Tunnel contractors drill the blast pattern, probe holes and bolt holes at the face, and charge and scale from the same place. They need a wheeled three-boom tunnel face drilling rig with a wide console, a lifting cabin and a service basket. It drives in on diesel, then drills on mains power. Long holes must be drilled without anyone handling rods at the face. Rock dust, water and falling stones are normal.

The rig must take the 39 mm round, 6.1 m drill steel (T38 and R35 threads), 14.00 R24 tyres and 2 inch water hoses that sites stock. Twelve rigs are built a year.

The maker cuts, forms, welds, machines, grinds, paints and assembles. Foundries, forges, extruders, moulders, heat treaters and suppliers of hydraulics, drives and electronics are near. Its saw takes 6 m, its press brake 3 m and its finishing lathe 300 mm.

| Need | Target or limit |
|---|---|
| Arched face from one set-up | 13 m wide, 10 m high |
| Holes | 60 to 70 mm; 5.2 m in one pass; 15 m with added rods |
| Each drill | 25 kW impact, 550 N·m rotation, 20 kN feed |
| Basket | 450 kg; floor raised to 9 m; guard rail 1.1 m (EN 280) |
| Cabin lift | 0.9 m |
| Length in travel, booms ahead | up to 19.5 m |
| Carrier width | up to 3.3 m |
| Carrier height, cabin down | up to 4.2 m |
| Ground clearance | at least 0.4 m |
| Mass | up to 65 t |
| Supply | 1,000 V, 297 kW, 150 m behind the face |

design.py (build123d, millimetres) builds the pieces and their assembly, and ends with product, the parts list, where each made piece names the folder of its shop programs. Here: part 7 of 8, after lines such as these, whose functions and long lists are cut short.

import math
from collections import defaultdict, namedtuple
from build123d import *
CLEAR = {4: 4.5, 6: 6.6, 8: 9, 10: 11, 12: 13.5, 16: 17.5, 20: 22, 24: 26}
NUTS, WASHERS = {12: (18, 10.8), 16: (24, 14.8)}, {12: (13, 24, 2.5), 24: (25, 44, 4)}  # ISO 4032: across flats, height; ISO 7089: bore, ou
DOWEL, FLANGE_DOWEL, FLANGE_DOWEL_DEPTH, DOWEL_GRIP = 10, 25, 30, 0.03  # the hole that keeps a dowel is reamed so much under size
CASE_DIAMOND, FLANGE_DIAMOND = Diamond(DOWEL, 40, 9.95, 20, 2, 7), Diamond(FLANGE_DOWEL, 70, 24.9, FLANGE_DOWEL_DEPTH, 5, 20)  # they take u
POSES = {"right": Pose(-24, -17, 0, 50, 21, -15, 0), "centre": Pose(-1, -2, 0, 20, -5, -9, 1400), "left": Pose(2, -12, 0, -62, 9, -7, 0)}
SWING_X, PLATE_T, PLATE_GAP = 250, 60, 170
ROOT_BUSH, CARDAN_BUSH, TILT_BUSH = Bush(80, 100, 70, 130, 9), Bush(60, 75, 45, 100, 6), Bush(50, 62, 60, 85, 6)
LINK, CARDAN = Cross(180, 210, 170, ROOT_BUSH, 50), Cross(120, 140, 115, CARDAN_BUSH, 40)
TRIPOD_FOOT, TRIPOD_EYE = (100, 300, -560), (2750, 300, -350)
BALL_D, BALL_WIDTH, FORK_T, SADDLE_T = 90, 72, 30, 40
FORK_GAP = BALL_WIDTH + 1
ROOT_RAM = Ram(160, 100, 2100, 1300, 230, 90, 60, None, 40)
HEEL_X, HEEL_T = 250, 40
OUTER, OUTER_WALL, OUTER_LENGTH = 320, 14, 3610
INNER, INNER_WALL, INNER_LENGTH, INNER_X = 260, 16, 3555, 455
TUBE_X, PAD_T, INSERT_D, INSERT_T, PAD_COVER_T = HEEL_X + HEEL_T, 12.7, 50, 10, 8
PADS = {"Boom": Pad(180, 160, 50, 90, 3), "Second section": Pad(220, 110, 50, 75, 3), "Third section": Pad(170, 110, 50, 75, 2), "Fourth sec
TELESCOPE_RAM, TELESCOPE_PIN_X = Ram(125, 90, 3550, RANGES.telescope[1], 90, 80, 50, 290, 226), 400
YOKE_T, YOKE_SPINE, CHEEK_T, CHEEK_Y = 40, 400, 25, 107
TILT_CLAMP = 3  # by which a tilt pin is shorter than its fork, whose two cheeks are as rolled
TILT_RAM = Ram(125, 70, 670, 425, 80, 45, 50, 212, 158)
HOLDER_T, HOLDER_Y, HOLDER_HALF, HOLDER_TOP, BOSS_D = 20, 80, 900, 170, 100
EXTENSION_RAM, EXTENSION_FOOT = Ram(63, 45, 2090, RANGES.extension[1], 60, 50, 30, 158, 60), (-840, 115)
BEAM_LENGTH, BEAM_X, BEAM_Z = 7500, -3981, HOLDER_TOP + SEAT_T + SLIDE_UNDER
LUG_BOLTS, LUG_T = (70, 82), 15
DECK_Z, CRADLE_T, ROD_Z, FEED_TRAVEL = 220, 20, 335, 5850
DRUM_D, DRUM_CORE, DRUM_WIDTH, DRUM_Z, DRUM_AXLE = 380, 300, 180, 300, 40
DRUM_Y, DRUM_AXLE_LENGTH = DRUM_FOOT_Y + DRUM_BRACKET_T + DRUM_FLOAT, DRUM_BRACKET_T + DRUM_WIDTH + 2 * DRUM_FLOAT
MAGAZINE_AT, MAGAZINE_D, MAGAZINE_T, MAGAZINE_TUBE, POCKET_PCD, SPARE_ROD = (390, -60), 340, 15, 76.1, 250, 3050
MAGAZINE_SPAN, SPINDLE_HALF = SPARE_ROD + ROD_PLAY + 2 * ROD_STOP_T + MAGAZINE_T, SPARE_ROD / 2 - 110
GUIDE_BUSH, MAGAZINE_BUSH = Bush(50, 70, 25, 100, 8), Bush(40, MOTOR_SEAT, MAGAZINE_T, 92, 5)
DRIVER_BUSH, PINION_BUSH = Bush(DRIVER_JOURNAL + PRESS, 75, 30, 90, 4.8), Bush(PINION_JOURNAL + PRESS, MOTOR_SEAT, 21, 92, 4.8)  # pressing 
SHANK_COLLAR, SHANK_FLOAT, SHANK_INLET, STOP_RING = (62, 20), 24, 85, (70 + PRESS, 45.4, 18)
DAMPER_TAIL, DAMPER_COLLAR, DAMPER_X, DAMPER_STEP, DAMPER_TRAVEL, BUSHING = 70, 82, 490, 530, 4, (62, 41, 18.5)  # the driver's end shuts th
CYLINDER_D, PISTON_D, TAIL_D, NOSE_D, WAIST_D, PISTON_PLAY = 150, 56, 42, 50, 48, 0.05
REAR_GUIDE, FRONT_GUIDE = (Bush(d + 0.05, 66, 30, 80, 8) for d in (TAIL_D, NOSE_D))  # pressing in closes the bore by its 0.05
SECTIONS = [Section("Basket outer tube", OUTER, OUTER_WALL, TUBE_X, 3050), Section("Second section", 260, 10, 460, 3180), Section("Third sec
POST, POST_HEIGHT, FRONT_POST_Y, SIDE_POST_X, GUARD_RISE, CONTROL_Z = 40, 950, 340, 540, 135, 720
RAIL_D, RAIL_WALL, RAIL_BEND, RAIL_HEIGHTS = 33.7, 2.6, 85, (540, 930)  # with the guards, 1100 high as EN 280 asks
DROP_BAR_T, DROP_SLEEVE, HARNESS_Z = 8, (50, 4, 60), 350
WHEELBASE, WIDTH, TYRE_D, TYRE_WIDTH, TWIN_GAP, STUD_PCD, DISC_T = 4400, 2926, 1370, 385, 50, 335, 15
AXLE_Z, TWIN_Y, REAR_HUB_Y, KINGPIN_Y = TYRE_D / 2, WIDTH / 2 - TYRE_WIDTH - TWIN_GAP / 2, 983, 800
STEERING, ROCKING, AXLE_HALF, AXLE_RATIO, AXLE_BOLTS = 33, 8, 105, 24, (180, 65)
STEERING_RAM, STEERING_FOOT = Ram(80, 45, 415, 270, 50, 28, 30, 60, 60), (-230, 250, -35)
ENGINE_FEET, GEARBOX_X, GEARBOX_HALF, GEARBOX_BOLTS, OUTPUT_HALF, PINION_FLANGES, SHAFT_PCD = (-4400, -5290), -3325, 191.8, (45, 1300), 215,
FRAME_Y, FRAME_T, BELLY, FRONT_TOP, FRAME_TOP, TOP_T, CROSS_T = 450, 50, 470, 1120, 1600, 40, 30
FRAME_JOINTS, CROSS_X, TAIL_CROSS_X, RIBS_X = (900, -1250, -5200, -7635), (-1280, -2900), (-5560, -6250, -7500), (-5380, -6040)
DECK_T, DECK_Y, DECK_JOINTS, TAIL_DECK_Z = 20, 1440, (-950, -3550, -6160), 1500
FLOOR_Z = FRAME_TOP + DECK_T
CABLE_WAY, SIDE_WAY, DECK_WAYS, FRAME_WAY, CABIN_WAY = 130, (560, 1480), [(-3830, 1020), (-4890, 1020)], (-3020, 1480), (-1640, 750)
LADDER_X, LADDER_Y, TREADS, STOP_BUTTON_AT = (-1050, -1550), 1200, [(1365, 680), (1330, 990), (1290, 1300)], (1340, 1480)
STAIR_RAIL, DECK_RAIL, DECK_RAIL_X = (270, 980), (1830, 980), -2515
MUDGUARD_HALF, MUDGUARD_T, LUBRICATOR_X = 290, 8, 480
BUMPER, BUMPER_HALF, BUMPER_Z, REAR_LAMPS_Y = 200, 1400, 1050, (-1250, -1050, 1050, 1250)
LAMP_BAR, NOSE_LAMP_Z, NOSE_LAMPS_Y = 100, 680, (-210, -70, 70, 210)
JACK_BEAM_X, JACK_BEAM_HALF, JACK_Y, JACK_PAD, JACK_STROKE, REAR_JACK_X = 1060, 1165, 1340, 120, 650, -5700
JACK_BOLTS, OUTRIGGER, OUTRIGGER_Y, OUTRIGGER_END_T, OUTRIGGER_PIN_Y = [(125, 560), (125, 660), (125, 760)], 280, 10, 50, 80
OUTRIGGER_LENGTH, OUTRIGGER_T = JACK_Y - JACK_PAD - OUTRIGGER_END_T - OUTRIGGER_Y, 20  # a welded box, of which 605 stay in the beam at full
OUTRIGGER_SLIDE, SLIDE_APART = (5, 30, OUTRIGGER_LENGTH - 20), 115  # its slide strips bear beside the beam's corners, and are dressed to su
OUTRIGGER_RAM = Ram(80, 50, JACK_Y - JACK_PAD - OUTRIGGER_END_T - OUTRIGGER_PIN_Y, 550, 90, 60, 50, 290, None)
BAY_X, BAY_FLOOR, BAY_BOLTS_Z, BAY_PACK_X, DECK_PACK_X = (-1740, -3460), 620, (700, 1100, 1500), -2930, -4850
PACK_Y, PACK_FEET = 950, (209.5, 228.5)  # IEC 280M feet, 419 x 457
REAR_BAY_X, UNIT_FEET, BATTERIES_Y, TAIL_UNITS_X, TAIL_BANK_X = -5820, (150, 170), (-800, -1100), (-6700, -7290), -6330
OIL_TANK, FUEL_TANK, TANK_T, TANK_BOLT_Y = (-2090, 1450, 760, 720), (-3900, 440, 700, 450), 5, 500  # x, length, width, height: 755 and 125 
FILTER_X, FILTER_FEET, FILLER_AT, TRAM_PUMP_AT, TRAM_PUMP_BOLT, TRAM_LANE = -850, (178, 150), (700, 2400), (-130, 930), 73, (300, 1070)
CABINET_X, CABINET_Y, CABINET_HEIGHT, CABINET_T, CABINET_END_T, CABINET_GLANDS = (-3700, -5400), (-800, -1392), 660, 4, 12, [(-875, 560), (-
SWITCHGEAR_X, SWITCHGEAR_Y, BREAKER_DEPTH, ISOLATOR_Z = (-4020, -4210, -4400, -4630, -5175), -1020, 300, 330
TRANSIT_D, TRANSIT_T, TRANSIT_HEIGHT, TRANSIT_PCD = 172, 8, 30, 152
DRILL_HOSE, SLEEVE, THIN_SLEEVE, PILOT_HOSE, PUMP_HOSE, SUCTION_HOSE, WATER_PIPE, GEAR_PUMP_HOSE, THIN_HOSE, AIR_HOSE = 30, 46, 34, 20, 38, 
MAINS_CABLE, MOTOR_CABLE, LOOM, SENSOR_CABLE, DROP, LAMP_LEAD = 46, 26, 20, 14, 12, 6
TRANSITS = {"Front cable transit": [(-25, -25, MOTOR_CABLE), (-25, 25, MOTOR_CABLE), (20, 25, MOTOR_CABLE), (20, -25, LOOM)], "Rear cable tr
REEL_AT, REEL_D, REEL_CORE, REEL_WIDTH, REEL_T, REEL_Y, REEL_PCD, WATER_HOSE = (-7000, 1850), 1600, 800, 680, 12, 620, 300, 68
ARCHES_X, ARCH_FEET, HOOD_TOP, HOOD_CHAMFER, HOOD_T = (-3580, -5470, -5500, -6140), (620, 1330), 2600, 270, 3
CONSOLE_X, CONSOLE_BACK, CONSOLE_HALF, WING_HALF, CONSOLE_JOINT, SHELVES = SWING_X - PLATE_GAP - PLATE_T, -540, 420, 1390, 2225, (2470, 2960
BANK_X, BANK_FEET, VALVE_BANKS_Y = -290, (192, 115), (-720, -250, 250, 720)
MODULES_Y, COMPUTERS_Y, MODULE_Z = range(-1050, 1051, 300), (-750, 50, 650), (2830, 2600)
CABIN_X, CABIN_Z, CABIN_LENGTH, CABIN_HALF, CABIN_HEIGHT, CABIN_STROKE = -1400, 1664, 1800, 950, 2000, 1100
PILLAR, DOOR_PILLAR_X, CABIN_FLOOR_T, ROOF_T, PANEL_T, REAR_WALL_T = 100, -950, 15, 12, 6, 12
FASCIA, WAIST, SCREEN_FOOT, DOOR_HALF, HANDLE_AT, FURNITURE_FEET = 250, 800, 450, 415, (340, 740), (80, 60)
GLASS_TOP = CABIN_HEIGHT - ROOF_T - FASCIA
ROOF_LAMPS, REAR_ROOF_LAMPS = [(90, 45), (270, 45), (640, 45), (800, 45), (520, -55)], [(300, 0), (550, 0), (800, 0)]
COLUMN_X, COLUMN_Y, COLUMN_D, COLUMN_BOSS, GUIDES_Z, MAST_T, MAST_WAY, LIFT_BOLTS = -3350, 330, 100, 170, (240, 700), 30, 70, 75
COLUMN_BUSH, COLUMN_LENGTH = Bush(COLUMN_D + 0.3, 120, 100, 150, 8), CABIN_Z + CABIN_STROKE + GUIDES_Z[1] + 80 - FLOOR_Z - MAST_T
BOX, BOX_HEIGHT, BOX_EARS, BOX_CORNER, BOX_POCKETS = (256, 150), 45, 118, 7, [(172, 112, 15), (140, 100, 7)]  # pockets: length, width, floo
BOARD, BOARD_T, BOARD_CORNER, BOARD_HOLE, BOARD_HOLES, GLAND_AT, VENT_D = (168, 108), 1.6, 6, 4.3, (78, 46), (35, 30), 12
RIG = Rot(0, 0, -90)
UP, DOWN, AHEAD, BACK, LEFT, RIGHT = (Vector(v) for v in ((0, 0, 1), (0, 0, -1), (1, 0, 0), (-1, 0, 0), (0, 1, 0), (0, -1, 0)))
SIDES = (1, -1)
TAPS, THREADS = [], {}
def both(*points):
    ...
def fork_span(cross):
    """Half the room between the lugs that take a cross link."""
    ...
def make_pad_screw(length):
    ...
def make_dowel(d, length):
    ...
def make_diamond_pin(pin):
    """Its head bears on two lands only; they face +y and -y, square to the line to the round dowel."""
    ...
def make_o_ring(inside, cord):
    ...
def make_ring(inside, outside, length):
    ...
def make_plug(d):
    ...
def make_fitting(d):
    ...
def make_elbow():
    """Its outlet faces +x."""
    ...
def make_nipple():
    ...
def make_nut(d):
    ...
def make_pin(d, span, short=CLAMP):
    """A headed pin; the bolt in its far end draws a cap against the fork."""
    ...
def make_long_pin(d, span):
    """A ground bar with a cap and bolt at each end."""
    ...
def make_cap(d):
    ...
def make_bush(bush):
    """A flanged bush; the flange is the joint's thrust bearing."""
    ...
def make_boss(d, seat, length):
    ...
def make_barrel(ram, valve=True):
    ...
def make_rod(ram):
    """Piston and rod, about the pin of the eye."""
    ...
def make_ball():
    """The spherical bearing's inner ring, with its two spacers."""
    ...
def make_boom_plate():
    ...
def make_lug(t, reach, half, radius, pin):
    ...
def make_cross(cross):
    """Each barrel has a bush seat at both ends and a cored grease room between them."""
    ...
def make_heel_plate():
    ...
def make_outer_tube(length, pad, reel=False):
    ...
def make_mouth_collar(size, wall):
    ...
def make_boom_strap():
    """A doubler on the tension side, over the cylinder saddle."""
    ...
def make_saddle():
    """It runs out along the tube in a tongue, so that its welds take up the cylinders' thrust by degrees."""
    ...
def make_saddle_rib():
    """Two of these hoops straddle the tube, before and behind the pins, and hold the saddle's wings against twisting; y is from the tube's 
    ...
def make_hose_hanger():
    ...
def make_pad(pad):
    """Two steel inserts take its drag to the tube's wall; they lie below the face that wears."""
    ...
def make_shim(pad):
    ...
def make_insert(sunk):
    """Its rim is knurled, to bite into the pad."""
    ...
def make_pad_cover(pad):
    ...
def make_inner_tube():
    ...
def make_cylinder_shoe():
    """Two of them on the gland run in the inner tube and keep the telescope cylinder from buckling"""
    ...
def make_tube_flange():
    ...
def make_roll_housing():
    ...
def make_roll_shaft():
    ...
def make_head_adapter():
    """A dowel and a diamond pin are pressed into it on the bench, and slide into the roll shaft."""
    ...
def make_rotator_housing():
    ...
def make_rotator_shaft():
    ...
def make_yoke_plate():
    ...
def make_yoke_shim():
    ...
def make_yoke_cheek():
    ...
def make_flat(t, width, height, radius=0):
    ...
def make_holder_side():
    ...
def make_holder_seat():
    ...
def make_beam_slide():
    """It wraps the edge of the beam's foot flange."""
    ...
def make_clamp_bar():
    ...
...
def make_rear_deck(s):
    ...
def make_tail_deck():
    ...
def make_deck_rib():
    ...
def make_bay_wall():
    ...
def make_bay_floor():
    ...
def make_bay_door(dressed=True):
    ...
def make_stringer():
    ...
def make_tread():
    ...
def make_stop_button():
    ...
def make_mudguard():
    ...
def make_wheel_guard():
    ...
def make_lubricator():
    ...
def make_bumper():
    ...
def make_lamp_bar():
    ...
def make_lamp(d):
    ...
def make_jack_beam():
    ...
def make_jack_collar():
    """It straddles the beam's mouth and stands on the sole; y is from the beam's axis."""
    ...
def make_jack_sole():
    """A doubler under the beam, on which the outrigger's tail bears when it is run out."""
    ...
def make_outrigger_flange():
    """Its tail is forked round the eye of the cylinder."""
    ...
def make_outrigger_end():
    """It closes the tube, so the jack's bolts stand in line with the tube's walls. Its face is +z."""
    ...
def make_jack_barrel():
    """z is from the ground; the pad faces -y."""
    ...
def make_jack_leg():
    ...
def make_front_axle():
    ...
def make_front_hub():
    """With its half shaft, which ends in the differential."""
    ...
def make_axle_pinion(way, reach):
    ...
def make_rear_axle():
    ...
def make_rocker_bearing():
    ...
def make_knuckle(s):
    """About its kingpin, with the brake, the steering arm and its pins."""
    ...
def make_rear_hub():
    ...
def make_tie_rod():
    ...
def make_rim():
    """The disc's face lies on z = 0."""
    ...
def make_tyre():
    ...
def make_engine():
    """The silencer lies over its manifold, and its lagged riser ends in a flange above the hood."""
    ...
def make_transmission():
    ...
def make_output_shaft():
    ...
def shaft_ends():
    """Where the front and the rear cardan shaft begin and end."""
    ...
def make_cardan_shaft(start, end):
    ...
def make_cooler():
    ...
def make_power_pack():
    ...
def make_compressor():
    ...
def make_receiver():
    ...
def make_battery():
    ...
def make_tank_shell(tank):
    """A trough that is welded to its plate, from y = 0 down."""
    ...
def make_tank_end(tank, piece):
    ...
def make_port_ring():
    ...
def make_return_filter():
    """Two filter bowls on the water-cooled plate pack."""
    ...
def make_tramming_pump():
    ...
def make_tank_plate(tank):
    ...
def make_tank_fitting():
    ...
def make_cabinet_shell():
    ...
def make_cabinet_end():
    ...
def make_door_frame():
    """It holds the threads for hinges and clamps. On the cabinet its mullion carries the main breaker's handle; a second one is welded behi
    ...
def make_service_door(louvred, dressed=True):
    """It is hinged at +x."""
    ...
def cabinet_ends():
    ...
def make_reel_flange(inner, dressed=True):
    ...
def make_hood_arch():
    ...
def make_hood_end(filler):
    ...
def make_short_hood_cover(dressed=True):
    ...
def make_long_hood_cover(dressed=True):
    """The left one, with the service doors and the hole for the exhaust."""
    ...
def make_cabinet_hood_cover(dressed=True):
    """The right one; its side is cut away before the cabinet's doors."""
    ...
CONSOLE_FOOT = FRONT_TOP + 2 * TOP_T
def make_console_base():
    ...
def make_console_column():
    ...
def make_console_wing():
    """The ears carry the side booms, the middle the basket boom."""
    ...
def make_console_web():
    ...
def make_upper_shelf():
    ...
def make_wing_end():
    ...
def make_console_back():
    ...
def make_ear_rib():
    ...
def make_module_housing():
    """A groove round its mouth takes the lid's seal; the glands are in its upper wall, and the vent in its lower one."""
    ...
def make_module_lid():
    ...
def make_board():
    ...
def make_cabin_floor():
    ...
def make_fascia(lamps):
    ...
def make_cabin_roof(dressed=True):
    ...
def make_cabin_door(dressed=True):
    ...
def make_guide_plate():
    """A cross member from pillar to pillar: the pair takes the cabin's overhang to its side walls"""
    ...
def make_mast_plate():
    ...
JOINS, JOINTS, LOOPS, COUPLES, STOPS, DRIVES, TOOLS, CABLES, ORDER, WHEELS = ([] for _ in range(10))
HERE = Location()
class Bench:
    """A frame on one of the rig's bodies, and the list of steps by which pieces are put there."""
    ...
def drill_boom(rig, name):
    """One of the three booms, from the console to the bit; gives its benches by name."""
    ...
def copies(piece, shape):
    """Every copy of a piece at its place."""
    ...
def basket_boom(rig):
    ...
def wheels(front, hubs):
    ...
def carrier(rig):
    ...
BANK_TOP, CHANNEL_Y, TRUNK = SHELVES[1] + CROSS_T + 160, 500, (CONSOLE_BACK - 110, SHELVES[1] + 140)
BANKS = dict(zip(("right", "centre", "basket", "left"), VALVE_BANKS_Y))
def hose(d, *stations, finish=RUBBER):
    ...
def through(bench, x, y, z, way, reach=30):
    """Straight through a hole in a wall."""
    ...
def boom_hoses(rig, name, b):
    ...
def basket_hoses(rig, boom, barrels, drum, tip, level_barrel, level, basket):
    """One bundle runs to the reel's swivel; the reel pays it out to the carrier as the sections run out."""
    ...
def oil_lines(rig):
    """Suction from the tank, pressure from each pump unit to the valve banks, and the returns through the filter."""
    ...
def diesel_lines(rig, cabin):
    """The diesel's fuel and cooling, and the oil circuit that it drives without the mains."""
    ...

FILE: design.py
def carrier_lines(rig):
    """Water and air, and the oil lines of the carrier's own valve bank on the tail deck."""
    (way_y, way_z), (receiver, booster), forward = SIDE_WAY, TAIL_UNITS_X, (*RIBS_X[::-1], *BAY_X[::-1])
    lane = lambda s, y, z, places=forward: [p for x in places for p in through(rig, x, s * (way_y + y), way_z + z, AHEAD)]
    port = lambda x, y: (rig, (TAIL_BANK_X + x, y, TAIL_DECK_Z + 190), UP)
    louvre = lambda y, way: through(rig, ARCHES_X[3], y, 2050, way, 50)

    # Water: reel swivel, booster, oil cooler, console. Air: compressor, receiver, lubricators.
    hose(WATER_PIPE, (rig, (REEL_AT[0], FRAME_Y - 140, REEL_AT[1]), RIGHT), (rig, (booster + 105, 60, TAIL_DECK_Z + 265), BACK + DOWN * 0.5))
    hose(WATER_PIPE, (rig, (booster, 90, TAIL_DECK_Z + 400), UP), (rig, (-6950, 200, 2220), AHEAD + LEFT * 0.2), (rig, (-6480, 520, 1980), AHEAD * 0.5 + DOWN + LEFT * 0.2), *lane(1, 0, 35),
         (rig, (-1290, 500, way_z + 40), AHEAD), (rig, (-1130, 380, 1700), UP + RIGHT), (rig, (-1030, 190, 1760), RIGHT), (rig, (FILTER_X - 110, 90, CONSOLE_FOOT + 300), DOWN))
    hose(WATER_PIPE, (rig, (FILTER_X - 110, -90, CONSOLE_FOOT + 300), UP), (rig, (-1020, -100, BANK_TOP - 350), UP), (rig, (BANK_X - 420, BANKS["centre"] + 100, BANK_TOP - 30), AHEAD), (rig, (BANK_X - 170, BANKS["centre"] + 55, BANK_TOP - 45), AHEAD))
    hose(PILOT_HOSE, (rig, (REAR_BAY_X, PACK_Y + 90, FLOOR_Z + 400), UP), (rig, (-5990, 750, 2130), RIGHT), *louvre(480, BACK), (rig, (receiver + 100, 200, 2100)), (rig, (receiver, 100, TAIL_DECK_Z + 460), DOWN))
    hose(PILOT_HOSE, (rig, (receiver, 350, TAIL_DECK_Z + 250), LEFT + AHEAD * 3), (rig, (-6350, 370, 1760), AHEAD), (rig, (-6230, 520, 1620), DOWN + LEFT * 0.4), *lane(1, 0, -10), (rig, (-900, 700, 1520), AHEAD + UP * 0.2),
         (rig, (-300, 830, 1680), AHEAD), (rig, (LUBRICATOR_X - 140, DECK_Y - MUDGUARD_HALF, FLOOR_Z + 40), AHEAD))
    hose(PILOT_HOSE, (rig, (-1230, 600, way_z), UP + RIGHT), (rig, (-1215, 0, 1700), RIGHT), (rig, (-900, -720, 1700), AHEAD + RIGHT * 0.4), (rig, (LUBRICATOR_X - 140, MUDGUARD_HALF - DECK_Y, FLOOR_Z + 40), AHEAD))

    # From the deck unit's gear pump to the bank, and on to the motors of compressor, booster and reels; the bank's return goes to the cooler
    hose(GEAR_PUMP_HOSE, (rig, (DECK_PACK_X + 1060, PACK_Y, FLOOR_Z + 215), DOWN), (rig, (DECK_WAYS[0][0] + 10, DECK_WAYS[0][1] - 35, FRAME_TOP), DOWN), (rig, (-4150, 760, way_z + 20), BACK + RIGHT * 0.6),
         *(p for x in RIBS_X for p in through(rig, x, way_y + 38, way_z, BACK)), (rig, (-6215, 530, 1620), UP), (rig, (-6280, 380, 1730), RIGHT), (rig, (TAIL_BANK_X, 170, TAIL_DECK_Z + 120), RIGHT))
    hose(GEAR_PUMP_HOSE, port(45, -105), *louvre(-80, AHEAD), (rig, (REAR_BAY_X - 120, -160, 2050), AHEAD))
    hose(PILOT_HOSE, port(45, 105), *louvre(400, AHEAD), (rig, (-6000, 560, 1950), LEFT + DOWN), (rig, (REAR_BAY_X - 65, PACK_Y - 240, FLOOR_Z + 170), AHEAD))
    hose(PILOT_HOSE, port(-45, -105), (rig, (receiver, -150, 2060), BACK), (rig, (booster + 90, -230, 2000)), (rig, (booster, -230, TAIL_DECK_Z + 235), DOWN))
    for s, hand in zip(SIDES, ("left", "right")):
        hose(PILOT_HOSE, port(-45, s * 140), (rig, (receiver, s * 260, 2100), BACK), (rig, (REEL_AT[0], s * (FRAME_Y - 100), REEL_AT[1] + 95), DOWN))

        # A sleeve along each side of the frame, with branches to jacks, outrigger and brakes
        y, nose, out = s * (way_y - 40), FRAME_JOINTS[0] + 45, LEFT * s
        hose(THIN_SLEEVE, port(45, s * 140), (rig, (-6290, s * 340, 1880), out), (rig, (-6250, y, 1660), DOWN), *lane(s, -40, -5), (rig, (-1100, s * 600, 1080), AHEAD + DOWN * 0.2), (rig, (500, s * 600, 1030), AHEAD), *through(rig, nose, s * 560, 965, AHEAD, 40))
        hose(THIN_HOSE, (rig, (REAR_JACK_X - 220, y, way_z - 20), AHEAD), (rig, (REAR_JACK_X - 45, s * (FRAME_Y + JACK_PAD), 1425), AHEAD))
        hose(THIN_HOSE, (rig, (nose + 40, s * 560, 965), AHEAD), (rig, (JACK_BEAM_X + 20, s * 300, 900), -out), (rig, (JACK_BEAM_X, s * 9, BELLY + OUTER), DOWN), (rig, (JACK_BEAM_X, s * (OUTRIGGER_PIN_Y - 45), 650), DOWN + out))
        slide = rig.at(HERE, f"{hand} outrigger")
        hose(PILOT_HOSE, (rig, (nose + 40, s * 560, 965), AHEAD), (rig, (JACK_BEAM_X + 30, s * 800, 1300), UP), (slide, (JACK_BEAM_X, s * 1050, 1720), out), (slide, (JACK_BEAM_X, s * JACK_Y, 1450), DOWN))
        hose(THIN_HOSE, (rig, (-300, s * 600, 1030), AHEAD + DOWN * 0.3), (rig, (0, s * 590, AXLE_Z + AXLE_HALF), DOWN))
    hose(PILOT_HOSE, (rig, (-WHEELBASE - 450, way_y - 40, way_z - 20), AHEAD + DOWN), (rig, (-WHEELBASE - 300, 500, 1050), DOWN), (rig.at(HERE, "steering barrel"), (STEERING_FOOT[0] - WHEELBASE, 530, AXLE_Z + STEERING_FOOT[2] + 0.6 * STEERING_RAM.bore), DOWN))
    hose(PILOT_HOSE, (rig, (FRAME_WAY[0] + 110, way_y + 10, way_z + 20), BACK), *through(rig, FRAME_WAY[0], FRAME_Y - FRAME_T / 2, FRAME_WAY[1] + 45, RIGHT, 25), (rig, (FRAME_WAY[0] - 150, 70, 1574), BACK + RIGHT * 0.6),
         (rig, (COLUMN_X + MAST_WAY, 0, FLOOR_Z + MAST_T), UP + BACK * 0.3), (rig, (COLUMN_X + 35, 0, FLOOR_Z + MAST_T + 90), BACK + UP))


def lamp_line(bench, line, back, studs):
    """A cable along a row of lamps, and a lead from it to each stud."""
    hose(DROP, *line)
    x, _, z = line[-1][1]
    for stud in studs:
        hose(LAMP_LEAD, (bench, (x, stud[1] - 20, z), LEFT - back), (bench, Vector(stud) + back * 12, -back))


def wiring(rig, cabin):
    cabinet_y, floor, (side_y, side_z), (front_way, rear_way) = SWITCHGEAR_Y, FLOOR_Z + CABINET_T, SIDE_WAY, (x for x, _ in DECK_WAYS)
    (*motors, loom), (mains, tail_line) = TRANSITS.values()
    transit = lambda x, hole, way: through(rig, x + hole[0], cabinet_y + hole[1], floor + (TRANSIT_HEIGHT - CABINET_T) / 2, way, (TRANSIT_HEIGHT + CABINET_T) / 2)

    # 1000 V: slip rings, main breaker, starters, motors
    hose(MAINS_CABLE, (rig, (REEL_AT[0], -FRAME_Y - 85, REEL_AT[1] - 180), DOWN), (rig, (REEL_AT[0] + 200, -side_y + 25, side_z + 10), AHEAD), *(p for x in RIBS_X[::-1] for p in through(rig, x, -side_y, side_z + 10, AHEAD)),
         (rig, (rear_way - 130, cabinet_y + 130, side_z - 60)), *transit(rear_way, mains, UP), (rig, (SWITCHGEAR_X[3] - 110, cabinet_y, floor + 195), AHEAD))
    for a, b, top in zip(SWITCHGEAR_X[1:4], SWITCHGEAR_X, (360, 360, 400)):
        hose(LOOM, (rig, (a + 15, cabinet_y - 110, floor + top), UP), (rig, ((a + b) / 2, cabinet_y - 110, floor + top + 80), AHEAD), (rig, (b - 15, cabinet_y - 110, floor + 360), DOWN))
    hose(DROP, (rig, (SWITCHGEAR_X[3] - 55, cabinet_y, floor + 460), UP), (rig, (rear_way, cabinet_y, floor + 600), BACK), (rig, (SWITCHGEAR_X[4] + 95, cabinet_y, floor + 480), DOWN))

    def from_cabinet(x, top, hole, lane, z):
        dx, dy, _ = hole
        return [(rig, (x, cabinet_y + dy, top), UP), (rig, ((x + front_way + dx) / 2, cabinet_y + dy, floor + 430 + min((front_way + dx - x) / 2, 170 + dx)), AHEAD), (rig, (front_way + dx, cabinet_y + dy, floor + 420), DOWN), (rig, (front_way + dx, cabinet_y + dy, FRAME_TOP), DOWN),
                *through(rig, BAY_X[1], -lane, z, AHEAD)]

    terminal = lambda s: (rig, (BAY_PACK_X + 190, s * PACK_Y, BAY_FLOOR + 640), DOWN)
    crossing = lambda k: [p for s in (-1, 1) for p in through(rig, FRAME_WAY[0], s * (FRAME_Y - FRAME_T / 2), FRAME_WAY[1] + 20 * k, LEFT, 40)]
    hose(MOTOR_CABLE, *from_cabinet(SWITCHGEAR_X[0] - 40, floor + 420, motors[0], 820, side_z), (rig, (BAY_PACK_X, -PACK_Y + 30, side_z)), terminal(-1))
    hose(MOTOR_CABLE, *from_cabinet(SWITCHGEAR_X[1], floor + 420, motors[1], 760, side_z - 20), *crossing(-1), (rig, (BAY_PACK_X + 50, PACK_Y - 180, side_z - 20)), terminal(1))
    hose(MOTOR_CABLE, *from_cabinet(SWITCHGEAR_X[2], floor + 420, motors[2], 720, side_z + 20), *crossing(1), *through(rig, BAY_X[1], 720, side_z + 20, BACK), (rig, (front_way - 25, PACK_Y + 45, FRAME_TOP), UP),
         (rig, (front_way - 130, PACK_Y - 170, FLOOR_Z + 220)), (rig, (front_way - 350, PACK_Y - 170, FLOOR_Z + 560)), (rig, (DECK_PACK_X + 320, PACK_Y - 60, FLOOR_Z + 590), BACK))

    # 24 V and CAN: batteries, charger, starter, loom to the console, modules and computers
    pole = lambda y, s: (REAR_BAY_X + 215, y + 50 * s, FLOOR_Z + 235)
    hose(DROP, (rig, pole(BATTERIES_Y[0], -1), UP), (rig, Vector(pole(sum(BATTERIES_Y) / 2, 0)) + UP * 90, RIGHT), (rig, pole(BATTERIES_Y[1], 1), DOWN))
    for k, s in enumerate(SIDES):
        hose(DROP, (rig, pole(BATTERIES_Y[k], s), UP), *through(rig, cabinet_ends()[1], CABINET_GLANDS[k][0], FLOOR_Z + CABINET_GLANDS[k][1], AHEAD), (rig, (SWITCHGEAR_X[4] - 95 * (1 - k), cabinet_y, floor + 480), DOWN))
    hose(LOOM, (rig, pole(BATTERIES_Y[0], 1), UP), (rig, (REAR_BAY_X + 300, -560, FLOOR_Z + 330), LEFT), (rig, (ENGINE_FEET[1] + 100, -190, FLOOR_Z + 150), LEFT + AHEAD * 0.4))
    trunk_x, trunk_z = TRUNK
    hose(LOOM, *from_cabinet(SWITCHGEAR_X[4] + 150, floor + 460, loom, 560, side_z + 35), *through(rig, BAY_X[0], -560, side_z + 35, AHEAD), (rig, (-1300, -500, side_z + 35), AHEAD), (rig, (-1130, -480, FLOOR_Z + 60), UP),
         (rig, (-1130, -560, 2000), UP), (rig, (trunk_x - 100, -WING_HALF + 20, trunk_z - 220), UP), (rig, (trunk_x, MODULES_Y[0] - 50, trunk_z), LEFT), (rig, (trunk_x, MODULES_Y[-1] + 50, trunk_z), LEFT),
         (rig, (trunk_x - 100, WING_HALF - 20, trunk_z - 220), DOWN), (rig, (-1190, 570, 2000), DOWN), (rig, (-1190, 570, 1100), DOWN), (rig, (-1400, 660, 750)), (rig, (*CABIN_WAY, 1100), UP), (rig, (*CABIN_WAY, FLOOR_Z), UP),
         (cabin, (CABIN_WAY[0] - CABIN_X, CABIN_WAY[1], -20), UP), (cabin, (CABIN_WAY[0] - CABIN_X, CABIN_WAY[1], 60), UP), (cabin, (-250, 550, 300), RIGHT))
    gland_x, gland_z = CONSOLE_BACK - CROSS_T - GLAND_AT[1], MODULE_Z[0] + BOX[1] / 2
    for y, name in zip(MODULES_Y, (name for name in BANKS for _ in SIDES)):
        hose(DROP, (rig, (gland_x, y - GLAND_AT[0], gland_z - 14), UP), (rig, (gland_x, y - GLAND_AT[0], gland_z + 40), UP), (rig, (trunk_x, y - GLAND_AT[0], trunk_z - LOOM / 2), UP))
        socket = BANKS[name] + math.copysign(60, y + GLAND_AT[0] - BANKS[name])
        hose(DROP, (rig, (gland_x, y + GLAND_AT[0], gland_z - 14), UP), (rig, (gland_x, y + GLAND_AT[0], gland_z + 90), UP), (rig, (BANK_X - 170, socket, BANK_TOP - 30), AHEAD))
    for y in COMPUTERS_Y:
        hose(DROP, (rig, (gland_x, y + 60, MODULE_Z[1] + BOX[1] / 2), UP), (rig, (trunk_x - 20, y + 100, MODULE_Z[0]), UP), (rig, (trunk_x, y + 100, trunk_z - LOOM / 2), UP))

    # Stop buttons, lubricators and lamps
    for s, tee in ((-1, (-1300, -510, side_z + 35)), (1, (-1190, 580, 1400))):
        hose(8, (rig, tee, LEFT * s), (rig, (-1200, s * 1150, STOP_BUTTON_AT[1])), (rig, (LADDER_X[0], s * STOP_BUTTON_AT[0], STOP_BUTTON_AT[1]), AHEAD))
        hose(8, (rig, (-1160, s * 575, 1950), DOWN), (rig, (-700, s * 900, FLOOR_Z + 20), AHEAD), (rig, (LUBRICATOR_X - 140, s * (DECK_Y - MUDGUARD_HALF - 50), FLOOR_Z + 20), AHEAD))
    face = JACK_BEAM_X + OUTER / 2 + LAMP_BAR + 6
    lamp_line(rig, [(rig, (-1180, 570, 1300), AHEAD), (rig, (700, 585, 1230), AHEAD), (rig, (1150, 560, 1130)), (rig, (face - 60, 430, 780)), (rig, (face - 60, 280, NOSE_LAMP_Z), RIGHT), (rig, (face - 60, NOSE_LAMPS_Y[0] - 20, NOSE_LAMP_Z), RIGHT)],
              BACK, [(face, y, NOSE_LAMP_Z) for y in NOSE_LAMPS_Y])
    face = FRAME_JOINTS[3] - BUMPER
    lamp_line(rig, [(rig, (SWITCHGEAR_X[4] + 190, cabinet_y + 45, floor + 200), AHEAD), (rig, (rear_way + 10, cabinet_y + 45, floor + 120), DOWN), *transit(rear_way, tail_line, DOWN),
                    *(p for x in RIBS_X for p in through(rig, x, -side_y - 35, side_z + 35, BACK)), (rig, (-6500, -540, 1350), BACK + DOWN * 0.45), (rig, (-7500, -540, 900), BACK + DOWN * 0.2), (rig, (face + 60, -750, 900), RIGHT),
                    (rig, (face + 60, -BUMPER_HALF, 900), RIGHT), (rig, (face + 60, -BUMPER_HALF - 60, 975), UP), (rig, (face + 60, -BUMPER_HALF, BUMPER_Z), LEFT), (rig, (face + 60, REAR_LAMPS_Y[-1], BUMPER_Z), LEFT)],
              AHEAD, [(face, y, BUMPER_Z) for y in REAR_LAMPS_Y])
    hose(DROP, (rig, (RIBS_X[1] - 30, -side_y - 35, side_z + 35), BACK), (rig, (-6290, -540, 1640), UP + LEFT), (rig, (TAIL_BANK_X, -170, TAIL_DECK_Z + 130), LEFT))
    band, post = GLASS_TOP + FASCIA / 2, CABIN_HALF - PANEL_T - PILLAR - 10
    hose(DROP, (cabin, (-250, -350, 200), LEFT), (cabin, (-150, 0, 60), LEFT), (cabin, (-250, 350, 200), LEFT))
    for s, face, lamps in ((1, 0, ROOF_LAMPS), (-1, -CABIN_LENGTH - PANEL_T, REAR_ROOF_LAMPS)):
        x = face - 80 * s
        lamp_line(cabin, [(cabin, (-200, s * 550, 500), LEFT * s), (cabin, (-130, s * post, 800), UP), (cabin, (-130, s * post, band - 200), UP), *([(cabin, (-300, s * post, band), BACK), (cabin, (x + 200, s * post, band), BACK)] if s < 0 else []),
                          (cabin, (x, s * (post - 130), band), RIGHT * s), (cabin, (x, -s * (post - 5), band), RIGHT * s)], BACK * s, [(face, y, band + z) for y, z in both(*lamps)])
def parallel(name, swing, lift, roll):
    """The joint values that turn a boom that way with its feed along the tunnel."""
    way = AHEAD.rotate(Axis.Z, -swing).rotate(Axis.Y, lift).rotate(Axis.X, -roll)
    now, rotation, tilt = POSES[name], math.degrees(math.atan2(way.Y, way.X)), math.degrees(math.asin(way.Z))
    turns = {"swing": swing - now.swing, "lift": lift - now.lift, "roll-over": roll - now.roll, "feed rotation": rotation - now.rotation, "tilt": tilt - now.tilt}
    return {f"{name} {joint}": round(turn, 1) for joint, turn in turns.items()}


def each_boom(joint, value):
    return {f"{name} {joint}": value for name in POSES}


def each_handler(joint, value):
    return {f"{name} {joint}": value for name in ("right", "left")}


def build():
    """Places every piece, and lists joints, drives, cables and the order of assembly."""
    rig = Bench("frame", RIG, ORDER)
    cabin, hubs = carrier(rig)
    booms = {"centre": drill_boom(rig, "centre")}
    basket_benches = basket_boom(rig)
    booms.update((name, drill_boom(rig, name)) for name in ("right", "left"))
    wheels(*hubs)
    for name, benches in booms.items():
        boom_hoses(rig, name, benches)
    basket_hoses(rig, *basket_benches)
    oil_lines(rig)
    diesel_lines(rig, cabin)
    carrier_lines(rig)
    wiring(rig, cabin)


def made(piece, material, finish, like=None):
    return {piece: {"folder": (like or piece).lower().replace(" ", "_"), "material": material, "finish": finish}}


def bought(piece, name, finish=None, grams=None, **more):
    unit = {"finish": finish, "grams": grams, **({"threads": THREADS[piece]} if THREADS.get(piece) else {})} if finish else {}
    return {piece: {"bought": name, **unit, **more}}


if __name__ == "__main__":
    build()
    assembly = Compound(children=[
        *copies("Cardan pin", make_pin(CARDAN_BUSH.bore, 2 * (fork_span(CARDAN) + CARDAN.lug))),  # Cardan pin
        *copies("Ball pin", make_pin(ROOT_RAM.pin, FORK_GAP + 2 * FORK_T)),  # Ball pin
        *copies("Telescope pin", make_pin(TELESCOPE_RAM.pin, INNER)),  # Telescope pin
        *copies("Tilt pin", make_pin(TILT_RAM.pin, 2 * (CHEEK_Y + CHEEK_T), TILT_CLAMP)),  # Tilt pin
        *copies("Tilt eye pin", make_pin(TILT_RAM.pin, 2 * (HOLDER_Y + HOLDER_T))),  # Tilt eye pin
        *copies("Extension pin", make_pin(EXTENSION_RAM.pin, 2 * (HOLDER_Y + HOLDER_T))),  # Extension pin
        *copies("Extension eye pin", make_pin(EXTENSION_RAM.pin, EXTENSION_RAM.eye_width + 2 + 2 * LUG_T)),  # Extension eye pin
        *copies("Root pin", make_long_pin(ROOT_BUSH.bore, 2 * (fork_span(LINK) + LINK.lug))),  # Root pin
        *copies("Anchor pin", make_long_pin(TELESCOPE_RAM.pin, OUTER)),  # Anchor pin
        *copies("Cabin column", make_long_pin(COLUMN_D, COLUMN_LENGTH)),  # Cabin column
        *copies("Cap for 30", make_cap(30)),  # Cap for 30
        *copies("Cap for 40", make_cap(40)),  # Cap for 40
        *copies("Cap for 50", make_cap(50)),  # Cap for 50
        *copies("Cap for 60", make_cap(60)),  # Cap for 60
        *copies("Cap for 80", make_cap(80)),  # Cap for 80
        *copies("Cap for 100", make_cap(100)),  # Cap for 100
        *copies("Root bush", make_bush(ROOT_BUSH)),  # Root bush
        *copies("Cardan bush", make_bush(CARDAN_BUSH)),  # Cardan bush
        *copies("Tilt bush", make_bush(TILT_BUSH)),  # Tilt bush
        *copies("Column bush", make_bush(COLUMN_BUSH)),  # Column bush
        *copies("Rear piston guide", make_piston_guide(REAR_GUIDE)),  # Rear piston guide
        *copies("Front piston guide", make_piston_guide(FRONT_GUIDE)),  # Front piston guide
        *copies("Driver bush", make_bush(DRIVER_BUSH)),  # Driver bush
        *copies("Pinion bush", make_bush(PINION_BUSH)),  # Pinion bush
        *copies("Rod guide bush", make_bush(GUIDE_BUSH)),  # Rod guide bush
        *copies("Magazine bush", make_bush(MAGAZINE_BUSH)),  # Magazine bush
        *copies("Tilt boss", make_boss(BOSS_D, TILT_BUSH.seat, 2 * (HOLDER_Y + HOLDER_T))),  # Tilt boss
        *copies("Column boss", make_boss(COLUMN_BOSS, COLUMN_BUSH.seat, 120)),  # Column boss
        *copies("Column socket", make_boss(190, COLUMN_D, 140)),  # Column socket
        *copies("Drum hub", make_boss(70, DRUM_AXLE + 0.3, DRUM_WIDTH)),  # Drum hub
        *copies("Boom plate", make_boom_plate()),  # Boom plate
        *copies("Swing lug", make_lug(LINK.lug, PLATE_GAP, 110, 100, ROOT_BUSH.bore)),  # Swing lug
        *copies("Heel lug", make_lug(LINK.lug, HEEL_X, 110, 100, ROOT_BUSH.bore)),  # Heel lug
        *copies("Cardan lug", make_lug(CARDAN.lug, PLATE_GAP + TRIPOD_FOOT[0], 85, 70, CARDAN_BUSH.bore)),  # Cardan lug
        *copies("Saddle lug", make_lug(FORK_T, -TRIPOD_EYE[2] - OUTER / 2 - SADDLE_T, 130, 70, ROOT_RAM.pin)),  # Saddle lug
        *copies("Extension ear", make_lug(LUG_T, BEAM_Z - EXTENSION_FOOT[1] - LUG_T, 50, 35, EXTENSION_RAM.pin)),  # Extension ear
        *copies("Cross link", make_cross(LINK)),  # Cross link
        *copies("Cardan block", make_cross(CARDAN)),  # Cardan block
        *copies("Heel plate", make_heel_plate()),  # Heel plate
        *copies("Outer tube", make_outer_tube(OUTER_LENGTH, PADS["Boom"])),  # Outer tube
        *copies("Basket outer tube", make_outer_tube(SECTIONS[0].front - TUBE_X, PADS["Second section"], reel=True)),  # Basket outer tube
        *copies("Mouth collar", make_mouth_collar(OUTER, OUTER_WALL)),  # Mouth collar
        *copies("Boom strap", make_boom_strap()),  # Boom strap
        *copies("Saddle", make_saddle()),  # Saddle
        *copies("Saddle rib", make_saddle_rib()),  # Saddle rib
        *copies("Hose hanger", make_hose_hanger()),  # Hose hanger
        *copies("Pad cover", make_pad_cover(PADS["Boom"])),  # Pad cover
        *copies("Tail pad insert", make_insert(True)),  # Tail pad insert
        *copies("Mouth pad insert", make_insert(False)),  # Mouth pad insert
        *copies("Narrow pad cover", make_pad_cover(PADS["Fourth section"])),  # Narrow pad cover
        *copies("Boom pad", make_pad(PADS["Boom"])),  # Boom pad
        *copies("Boom shim", make_shim(PADS["Boom"])),  # Boom shim
        *copies("Second section pad", make_pad(PADS["Second section"])),  # Second section pad
        *copies("Second section shim", make_shim(PADS["Second section"])),  # Second section shim
        *copies("Third section pad", make_pad(PADS["Third section"])),  # Third section pad
        *copies("Third section shim", make_shim(PADS["Third section"])),  # Third section shim
        *copies("Fourth section pad", make_pad(PADS["Fourth section"])),  # Fourth section pad
        *copies("Fourth section shim", make_shim(PADS["Fourth section"])),  # Fourth section shim
        *copies("Inner tube", make_inner_tube()),  # Inner tube
        *copies("Cylinder shoe", make_cylinder_shoe()),  # Cylinder shoe
        *copies("Tube flange", make_tube_flange()),  # Tube flange
        *copies("Head adapter", make_head_adapter()),  # Head adapter
        *copies("Yoke plate", make_yoke_plate()),  # Yoke plate
        *copies("Yoke shim", make_yoke_shim()),  # Yoke shim
        *copies("Yoke cheek", make_yoke_cheek()),  # Yoke cheek
        *copies("Yoke web", make_flat(20, 2 * CHEEK_Y, 400)),  # Yoke web
        *copies("Holder side", make_holder_side()),  # Holder side
        *copies("Holder seat", make_holder_seat()),  # Holder seat
        *copies("Beam slide", make_beam_slide()),  # Beam slide
        *copies("Clamp bar", make_clamp_bar()),  # Clamp bar
        *copies("Rear beam", make_beam(False)),  # Rear beam
        *copies("Front beam", make_beam(True)),  # Front beam
        *copies("Guide strip", make_guide_strip()),  # Guide strip
        *copies("Rear end plate", make_rear_end_plate()),  # Rear end plate
        *copies("Nose plate", make_nose_plate()),  # Nose plate
        *copies("Centre nose plate", make_nose_plate()),  # Centre nose plate
        *copies("Guide keeper", make_guide_keeper()),  # Guide keeper
        *copies("Extension lug plate", make_extension_lug_plate()),  # Extension lug plate
        *copies("Rope anchor", make_rope_anchor()),  # Rope anchor
        *copies("Rope tensioner", make_rope_tensioner()),  # Rope tensioner
        *copies("Cradle", make_cradle()),  # Cradle
        *copies("Cradle slide", make_cradle_slide()),  # Cradle slide
        *copies("Slide holder", make_slide_holder()),  # Slide holder
        *copies("Carriage", make_carriage()),  # Carriage
        *copies("Gland plate", make_carriage()),  # Gland plate
        *copies("Middle guide", make_middle_guide()),  # Middle guide
        *copies("Guide fork", make_guide_fork(20, DECK_Z + CRADLE_T - ROD_Z, 12)),  # Guide fork
        *copies("Guide lip", make_guide_lip()),  # Guide lip
        *copies("Lip keeper", make_guide_fork(8, -62, CLEAR[12])),  # Lip keeper
        *copies("Drum bracket", make_drum_bracket()),  # Drum bracket
        *copies("Drum axle", make_axle(DRUM_AXLE, DRUM_AXLE_LENGTH)),  # Drum axle
        *copies("Drum disc", make_drum_disc()),  # Drum disc
        *copies("Drum core", make_pipe(DRUM_CORE, 4, DRUM_WIDTH - 32)),  # Drum core
        *copies("Magazine tube", make_pipe(MAGAZINE_TUBE, 5, 2 * SPINDLE_HALF)),  # Magazine tube
        *copies("Side foot", make_side_foot()),  # Side foot
        *copies("Tray arm", make_tray_arm()),  # Tray arm
        *copies("Hose tray", make_hose_tray()),  # Hose tray
        *copies("Magazine end", make_magazine_end()),  # Magazine end
        *copies("Rod stop", make_rod_stop()),  # Rod stop
        *copies("Magazine flange", make_magazine_flange()),  # Magazine flange
        *copies("Star wheel", make_star_wheel()),  # Star wheel
        *copies("Magazine hub", make_magazine_hub()),  # Magazine hub
        *copies("Magazine stub", make_magazine_stub()),  # Magazine stub
        *copies("Transfer arm", make_transfer_arm()),  # Transfer arm
        *copies("Back head", make_back_head()),  # Back head
        *copies("Tail housing", make_tail_housing()),  # Tail housing
        *copies("Valve housing", make_valve_housing()),  # Valve housing
        *copies("Valve spool", make_valve_spool()),  # Valve spool
        *copies("Pilot pin", make_pilot_pin()),  # Pilot pin
        *copies("Spool stop", make_spool_stop()),  # Spool stop
        *copies("Impact cylinder", make_impact_cylinder()),  # Impact cylinder
        *copies("Impact piston", make_impact_piston()),  # Impact piston
        *copies("Damper housing", make_damper_housing()),  # Damper housing
        *copies("Damper piston", make_damper_piston()),  # Damper piston
        *copies("Chuck bushing", make_boss(*BUSHING)),  # Chuck bushing
        *copies("Gear cover", make_gear_cover()),  # Gear cover
        *copies("Gear housing", make_gear_housing()),  # Gear housing
        *copies("Front cover", make_front_cover()),  # Front cover
        *copies("Driver gear", make_driver_gear()),  # Driver gear
        *copies("Pinion", make_pinion()),  # Pinion
        *copies("Flushing head", make_flushing_head()),  # Flushing head
        *copies("Stop ring", make_boss(*STOP_RING)),  # Stop ring
        *copies("Second section", make_section(1)),  # Second section
        *copies("Second section collar", make_mouth_collar(SECTIONS[1].size, SECTIONS[1].wall)),  # Second section collar
        *copies("Third section", make_section(2)),  # Third section
        *copies("Third section collar", make_mouth_collar(SECTIONS[2].size, SECTIONS[2].wall)),  # Third section collar
        *copies("Fourth section", make_section(3)),  # Fourth section
        *copies("Packing shim", make_packing_shim()),  # Packing shim
        *copies("Tip plug", make_tip_plug()),  # Tip plug
        *copies("Tip plate", make_tip_plate()),  # Tip plate
        *copies("Tip cheek", make_tip_cheek()),  # Tip cheek
        *copies("Carrier cheek", make_carrier_cheek()),  # Carrier cheek
        *copies("Carrier plate", make_carrier_plate()),  # Carrier plate
        *copies("Basket floor", make_basket_floor()),  # Basket floor
        *copies("Basket hub plate", make_basket_hub_plate()),  # Basket hub plate
        *copies("Basket rib", make_basket_rib()),  # Basket rib
        *copies("Toe board", make_toe_board()),  # Toe board
        *copies("Basket post", make_box_tube(POST, 3, POST_HEIGHT)),  # Basket post
        *copies("Cabin pillar", make_box_tube(PILLAR, 6, CABIN_HEIGHT - ROOF_T - CABIN_FLOOR_T)),  # Cabin pillar
        *copies("Outrigger flange", make_outrigger_flange()),  # Outrigger flange
        *copies("Outrigger web", make_flat(OUTRIGGER_T, OUTRIGGER - 2 * OUTRIGGER_T, OUTRIGGER_LENGTH)),  # Outrigger web
        *copies("Outrigger slide", make_flat(*OUTRIGGER_SLIDE, 10)),  # Outrigger slide

        *copies("Basket rail", make_rail(basket_rail_points())),  # Basket rail
        *copies("Entrance rail", make_rail(basket_rail_points(SIDE_POST_X - POST / 2))),  # Entrance rail
        *copies("Hand guard", make_rail(hand_guard_points())),  # Hand guard
        *copies("Rear guard", make_rail(rear_guard_points())),  # Rear guard
        *copies("Drop bar", make_drop_bar()),  # Drop bar
        *copies("Drop bar sleeve", make_box_tube(*DROP_SLEEVE)),  # Drop bar sleeve
        *copies("Harness eye", make_harness_eye()),  # Harness eye
        *copies("Stair rail", make_rail(hoop_points(*STAIR_RAIL))),  # Stair rail
        *copies("Deck rail", make_rail(hoop_points(*DECK_RAIL))),  # Deck rail
        *copies("Guard stay", make_pipe(RAIL_D, RAIL_WALL, GUARD_RISE - RAIL_D / 2 + 80)),  # Guard stay
        *copies("Knee rail", make_pipe(RAIL_D, RAIL_WALL, DECK_RAIL[0] - RAIL_D)),  # Knee rail
        *copies("Reel drum", make_pipe(REEL_CORE, 8, REEL_WIDTH)),  # Reel drum
        *copies("Control plate", make_control_plate()),  # Control plate
        *copies("Front frame side", make_front_side()),  # Front frame side
        *copies("Middle frame side", make_middle_side()),  # Middle frame side
        *copies("Tail frame side", make_tail_side()),  # Tail frame side
        *copies("Cross plate", make_cross_plate()),  # Cross plate
        *copies("Tail cross plate", make_tail_cross_plate()),  # Tail cross plate
        *copies("Front top plate", make_front_top_plate()),  # Front top plate
        *copies("Frame nose", make_frame_nose()),  # Frame nose
        *copies("Axle seat", make_axle_seat()),  # Axle seat
        *copies("Rocker seat", make_rocker_seat()),  # Rocker seat
        *copies("Front deck", make_front_deck()),  # Front deck
        *copies("Left rear deck", make_rear_deck(1)),  # Left rear deck
        *copies("Right rear deck", make_rear_deck(-1)),  # Right rear deck
        *copies("Tail deck", make_tail_deck()),  # Tail deck
        *copies("Deck rib", make_deck_rib()),  # Deck rib
        *copies("Bay wall", make_bay_wall()),  # Bay wall
        *copies("Bay floor", make_bay_floor()),  # Bay floor
        *copies("Bay door", make_bay_door()),  # Bay door
        *copies("Stringer", make_stringer()),  # Stringer
        *copies("Tread", make_tread()),  # Tread
        *copies("Mudguard", make_mudguard()),  # Mudguard
        *copies("Wheel guard", make_wheel_guard()),  # Wheel guard
        *copies("Bumper", make_bumper()),  # Bumper
        *copies("Lamp bar", make_lamp_bar()),  # Lamp bar
        *copies("Jack beam", make_jack_beam()),  # Jack beam
        *copies("Jack collar", make_jack_collar()),  # Jack collar
        *copies("Jack sole", make_jack_sole()),  # Jack sole
        *copies("Outrigger end", make_outrigger_end()),  # Outrigger end
        *copies("Oil tank shell", make_tank_shell(OIL_TANK)),  # Oil tank shell
        *copies("Fuel tank shell", make_tank_shell(FUEL_TANK)),  # Fuel tank shell
        *copies("Oil tank end", make_tank_end(OIL_TANK, "Oil tank end")),  # Oil tank end
        *copies("Oil tank rear end", make_tank_end(OIL_TANK, "Oil tank rear end")),  # Oil tank rear end
        *copies("Fuel tank end", make_tank_end(FUEL_TANK, "Fuel tank end")),  # Fuel tank end
        *copies("Oil tank plate", make_tank_plate(OIL_TANK)),  # Oil tank plate
        *copies("Fuel tank plate", make_tank_plate(FUEL_TANK)),  # Fuel tank plate
        *copies("Port ring", make_port_ring()),  # Port ring
        *copies("Cabinet shell", make_cabinet_shell()),  # Cabinet shell
        *copies("Cabinet end", make_cabinet_end()),  # Cabinet end
        *copies("Door frame", make_door_frame()),  # Door frame
        *copies("Cabinet door", make_service_door(False)),  # Cabinet door
        *copies("Inner reel flange", make_reel_flange(True)),  # Inner reel flange
        *copies("Outer reel flange", make_reel_flange(False)),  # Outer reel flange
        *copies("Hood arch", make_hood_arch()),  # Hood arch
        *copies("Hood end", make_hood_end(False)),  # Hood end
        *copies("Front hood end", make_hood_end(True)),  # Front hood end
        *copies("Long hood cover", make_long_hood_cover()),  # Long hood cover
        *copies("Cabinet hood cover", make_cabinet_hood_cover()),  # Cabinet hood cover
        *copies("Hood door", make_service_door(True)),  # Hood door
        *copies("Short hood cover", make_short_hood_cover()),  # Short hood cover
        *copies("Console base", make_console_base()),  # Console base
        *copies("Console column", make_console_column()),  # Console column
        *copies("Console wing", make_console_wing()),  # Console wing
        *copies("Console web", make_console_web()),  # Console web
        *copies("Upper shelf", make_upper_shelf()),  # Upper shelf
        *copies("Lower shelf", make_flat(CROSS_T, CONSOLE_X - PLATE_T - CONSOLE_BACK, WING_HALF - CONSOLE_HALF)),  # Lower shelf
        *copies("Wing end", make_wing_end()),  # Wing end
        *copies("Console back", make_console_back()),  # Console back
        *copies("Ear rib", make_ear_rib()),  # Ear rib
        *copies("Module housing", make_module_housing()),  # Module housing
        *copies("Module lid", make_module_lid()),  # Module lid
        *copies("Valve driver board", make_board()),  # Valve driver board
        *copies("Cabin floor", make_cabin_floor()),  # Cabin floor
        *copies("Cabin roof", make_cabin_roof()),  # Cabin roof
        *copies("Side fascia", make_flat(PANEL_T, CABIN_LENGTH - PANEL_T, FASCIA)),  # Side fascia
        *copies("Front panel", make_flat(PANEL_T, 2 * CABIN_HALF, SCREEN_FOOT - CABIN_FLOOR_T)),  # Front panel
        *copies("Side panel", make_flat(PANEL_T, CABIN_LENGTH + DOOR_PILLAR_X - 10, WAIST - CABIN_FLOOR_T)),  # Side panel
        *copies("Cabin rear wall", make_flat(REAR_WALL_T, 2 * CABIN_HALF, WAIST - CABIN_FLOOR_T)),  # Cabin rear wall
        *copies("Guide gusset", make_flat(20, 250, GUIDES_Z[1] - GUIDES_Z[0] - MAST_T)),  # Guide gusset
        *copies("Front fascia", make_fascia(ROOF_LAMPS)),  # Front fascia
        *copies("Rear fascia", make_fascia(REAR_ROOF_LAMPS)),  # Rear fascia
        *copies("Cabin door", make_cabin_door()),  # Cabin door
        *copies("Guide plate", make_guide_plate()),  # Guide plate
        *copies("Mast plate", make_mast_plate()),  # Mast plate
        *copies("Pad screw", make_pad_screw(25)),  # Pad screw
        *copies("Short pad screw", make_pad_screw(20)),  # Short pad screw
        *copies("Side rod nut", make_nut(16)),  # Side rod nut
        *copies("Nut M12", make_nut(12)),  # Nut M12
        *copies("Washer M12", make_ring(*WASHERS[12])),  # Washer M12
        *copies("Washer M24", make_ring(*WASHERS[24])),  # Washer M24
        *copies("Root barrel", make_barrel(ROOT_RAM)),  # Root barrel
        *copies("Telescope barrel", make_barrel(TELESCOPE_RAM, valve=False)),  # Telescope barrel
        *copies("Tilt barrel", make_barrel(TILT_RAM)),  # Tilt barrel
        *copies("Extension barrel", make_barrel(EXTENSION_RAM, valve=False)),  # Extension barrel
        *copies("Outrigger barrel", make_barrel(OUTRIGGER_RAM, valve=False)),  # Outrigger barrel
        *copies("Root rod", make_rod(ROOT_RAM)),  # Root rod
        *copies("Telescope rod", make_rod(TELESCOPE_RAM)),  # Telescope rod
        *copies("Tilt rod", make_rod(TILT_RAM)),  # Tilt rod
        *copies("Extension rod", make_rod(EXTENSION_RAM)),  # Extension rod
        *copies("Outrigger rod", make_rod(OUTRIGGER_RAM)),  # Outrigger rod
        *copies("Root ball", make_ball()),  # Root ball
        *copies("Roll housing", make_roll_housing()),  # Roll housing
        *copies("Roll shaft", make_roll_shaft()),  # Roll shaft
        *copies("Rotator housing", make_rotator_housing()),  # Rotator housing
        *copies("Rotator shaft", make_rotator_shaft()),  # Rotator shaft
        *copies("Nose pad", make_nose_pad()),  # Nose pad
        *copies("Feed barrel", make_feed_barrel()),  # Feed barrel
        *copies("Feed rod", make_feed_rod()),  # Feed rod
        *copies("Rope sheave", make_sheave()),  # Rope sheave
        *copies("Rope terminal", make_rope_terminal()),  # Rope terminal
        *copies("Extension rod 10 ft", make_spare_rod()),  # Extension rod 10 ft
        *copies("Orbital motor", make_orbital_motor()),  # Orbital motor
        *copies("Motor shaft", make_splined_shaft()),  # Motor shaft
        *copies("Magazine motor", make_orbital_motor()),  # Magazine motor
        *copies("Magazine motor shaft", make_motor_shaft()),  # Magazine motor shaft
        *copies("Gripper body", make_gripper_body()),  # Gripper body
        *copies("Gripper jaw", make_gripper_jaw(0)),  # Gripper jaw
        *copies("Gripper counter jaw", make_gripper_jaw(0.5)),  # Gripper counter jaw
        *copies("Rod clamp body", make_clamp_body()),  # Rod clamp body
        *copies("Rod clamp jaw", make_clamp_jaw()),  # Rod clamp jaw
        *copies("Handler valve", make_handler_valve()),  # Handler valve
        *copies("Accumulator", make_accumulator()),  # Accumulator
        *copies("Rear piston seal", make_cup_seal(TAIL_D, TAIL_D + 8, 7, -1)),  # Rear piston seal
        *copies("Front piston seal", make_cup_seal(NOSE_D, NOSE_D + 8, 7, -1)),  # Front piston seal
        *copies("Front flushing seal", make_cup_seal(45, 55, 10, -1)),  # Front flushing seal
        *copies("Rear flushing seal", make_cup_seal(45, 60, 10)),  # Rear flushing seal
        *copies("O-ring 9", make_o_ring(9, 2.5)),  # O-ring 9
        *copies("O-ring 17", make_o_ring(17, 2.5)),  # O-ring 17
        *copies("O-ring 34", make_o_ring(34, 2.5)),  # O-ring 34
        *copies("O-ring 62", make_o_ring(61.5, 2.5)),  # O-ring 62
        *copies("O-ring 64", make_o_ring(63.6, 3.5)),  # O-ring 64
        *copies("O-ring 76", make_o_ring(75.6, 3.5)),  # O-ring 76
        *copies("Plug M10", make_plug(10)),  # Plug M10
        *copies("Plug M20", make_plug(20)),  # Plug M20
        *copies("Plug M24", make_plug(24)),  # Plug M24
        *copies("Fitting M10", make_fitting(10)),  # Fitting M10
        *copies("Fitting M20", make_fitting(20)),  # Fitting M20
        *copies("Elbow M20", make_elbow()),  # Elbow M20
        *copies("Grease nipple", make_nipple()),  # Grease nipple
        *copies("Dowel 10x40", make_dowel(DOWEL, 40)),  # Dowel 10x40
        *copies("Diamond pin 10x40", make_diamond_pin(CASE_DIAMOND)),  # Diamond pin 10x40
        *copies("Diamond pin 25x70", make_diamond_pin(FLANGE_DIAMOND)),  # Diamond pin 25x70
        *copies("Dowel 10x100", make_dowel(DOWEL, 100)),  # Dowel 10x100
        *copies("Dowel 25x70", make_dowel(FLANGE_DOWEL, 70)),  # Dowel 25x70
        *copies("Side rod", make_side_rod()),  # Side rod
        *copies("Shank adapter", make_shank()),  # Shank adapter
        *copies("Coupling", make_coupling()),  # Coupling
        *copies("Drill rod", make_drill_rod()),  # Drill rod
        *copies("Button bit", make_bit()),  # Button bit
        *copies("Stage rod", make_stage(0)),  # Stage rod
        *copies("First stage", make_stage(1)),  # First stage
        *copies("Second stage", make_stage(2)),  # Second stage
        *copies("Third stage", make_stage(3)),  # Third stage
        *copies("Hose reel stand", make_hose_reel_stand()),  # Hose reel stand
        *copies("Hose reel drum", make_hose_reel_drum()),  # Hose reel drum
        *copies("Slew housing", make_slew_housing()),  # Slew housing
        *copies("Slew shaft", make_slew_shaft()),  # Slew shaft
        *copies("Basket control", make_basket_control()),  # Basket control
        *copies("Stop button", make_stop_button()),  # Stop button
        *copies("Lubricator", make_lubricator()),  # Lubricator
        *copies("Driving lamp", make_lamp(85)),  # Driving lamp
        *copies("Work lamp", make_lamp(100)),  # Work lamp
        *copies("Jack barrel", make_jack_barrel()),  # Jack barrel
        *copies("Jack leg", make_jack_leg()),  # Jack leg
        *copies("Front axle housing", make_front_axle()),  # Front axle housing
        *copies("Front hub", make_front_hub()),  # Front hub
        *copies("Front pinion", make_axle_pinion(-1, PINION_FLANGES[0])),  # Front pinion
        *copies("Rear pinion", make_axle_pinion(1, PINION_FLANGES[1])),  # Rear pinion
        *copies("Rear axle housing", make_rear_axle()),  # Rear axle housing
        *copies("Rocker bearing", make_rocker_bearing()),  # Rocker bearing
        *copies("Left knuckle", make_knuckle(1)),  # Left knuckle
        *copies("Right knuckle", make_knuckle(-1)),  # Right knuckle
        *copies("Rear hub", make_rear_hub()),  # Rear hub
        *copies("Tie rod", make_tie_rod()),  # Tie rod
        *copies("Steering barrel", make_barrel(STEERING_RAM, valve=False)),  # Steering barrel
        *copies("Steering rod", make_rod(STEERING_RAM)),  # Steering rod
        *copies("Wheel rim", make_rim()),  # Wheel rim
        *copies("Tyre", make_tyre()),  # Tyre
        *copies("Diesel engine", make_engine()),  # Diesel engine
        *copies("Transmission", make_transmission()),  # Transmission
        *copies("Output shaft", make_output_shaft()),  # Output shaft
        *copies("Tramming pump", make_tramming_pump()),  # Tramming pump
        *copies("Front cardan shaft", make_cardan_shaft(*shaft_ends()[0])),  # Front cardan shaft
        *copies("Rear cardan shaft", make_cardan_shaft(*shaft_ends()[1])),  # Rear cardan shaft
        *copies("Cooler", make_cooler()),  # Cooler
        *copies("Return filter", make_return_filter()),  # Return filter
        *copies("Power pack", make_power_pack()),  # Power pack
        *copies("Compressor", make_compressor()),  # Compressor
        *copies("Water booster", make_compressor()),  # Water booster
        *copies("Air receiver", make_receiver()),  # Air receiver
        *copies("Battery", make_battery()),  # Battery
        *copies("Tank fitting", make_tank_fitting()),  # Tank fitting
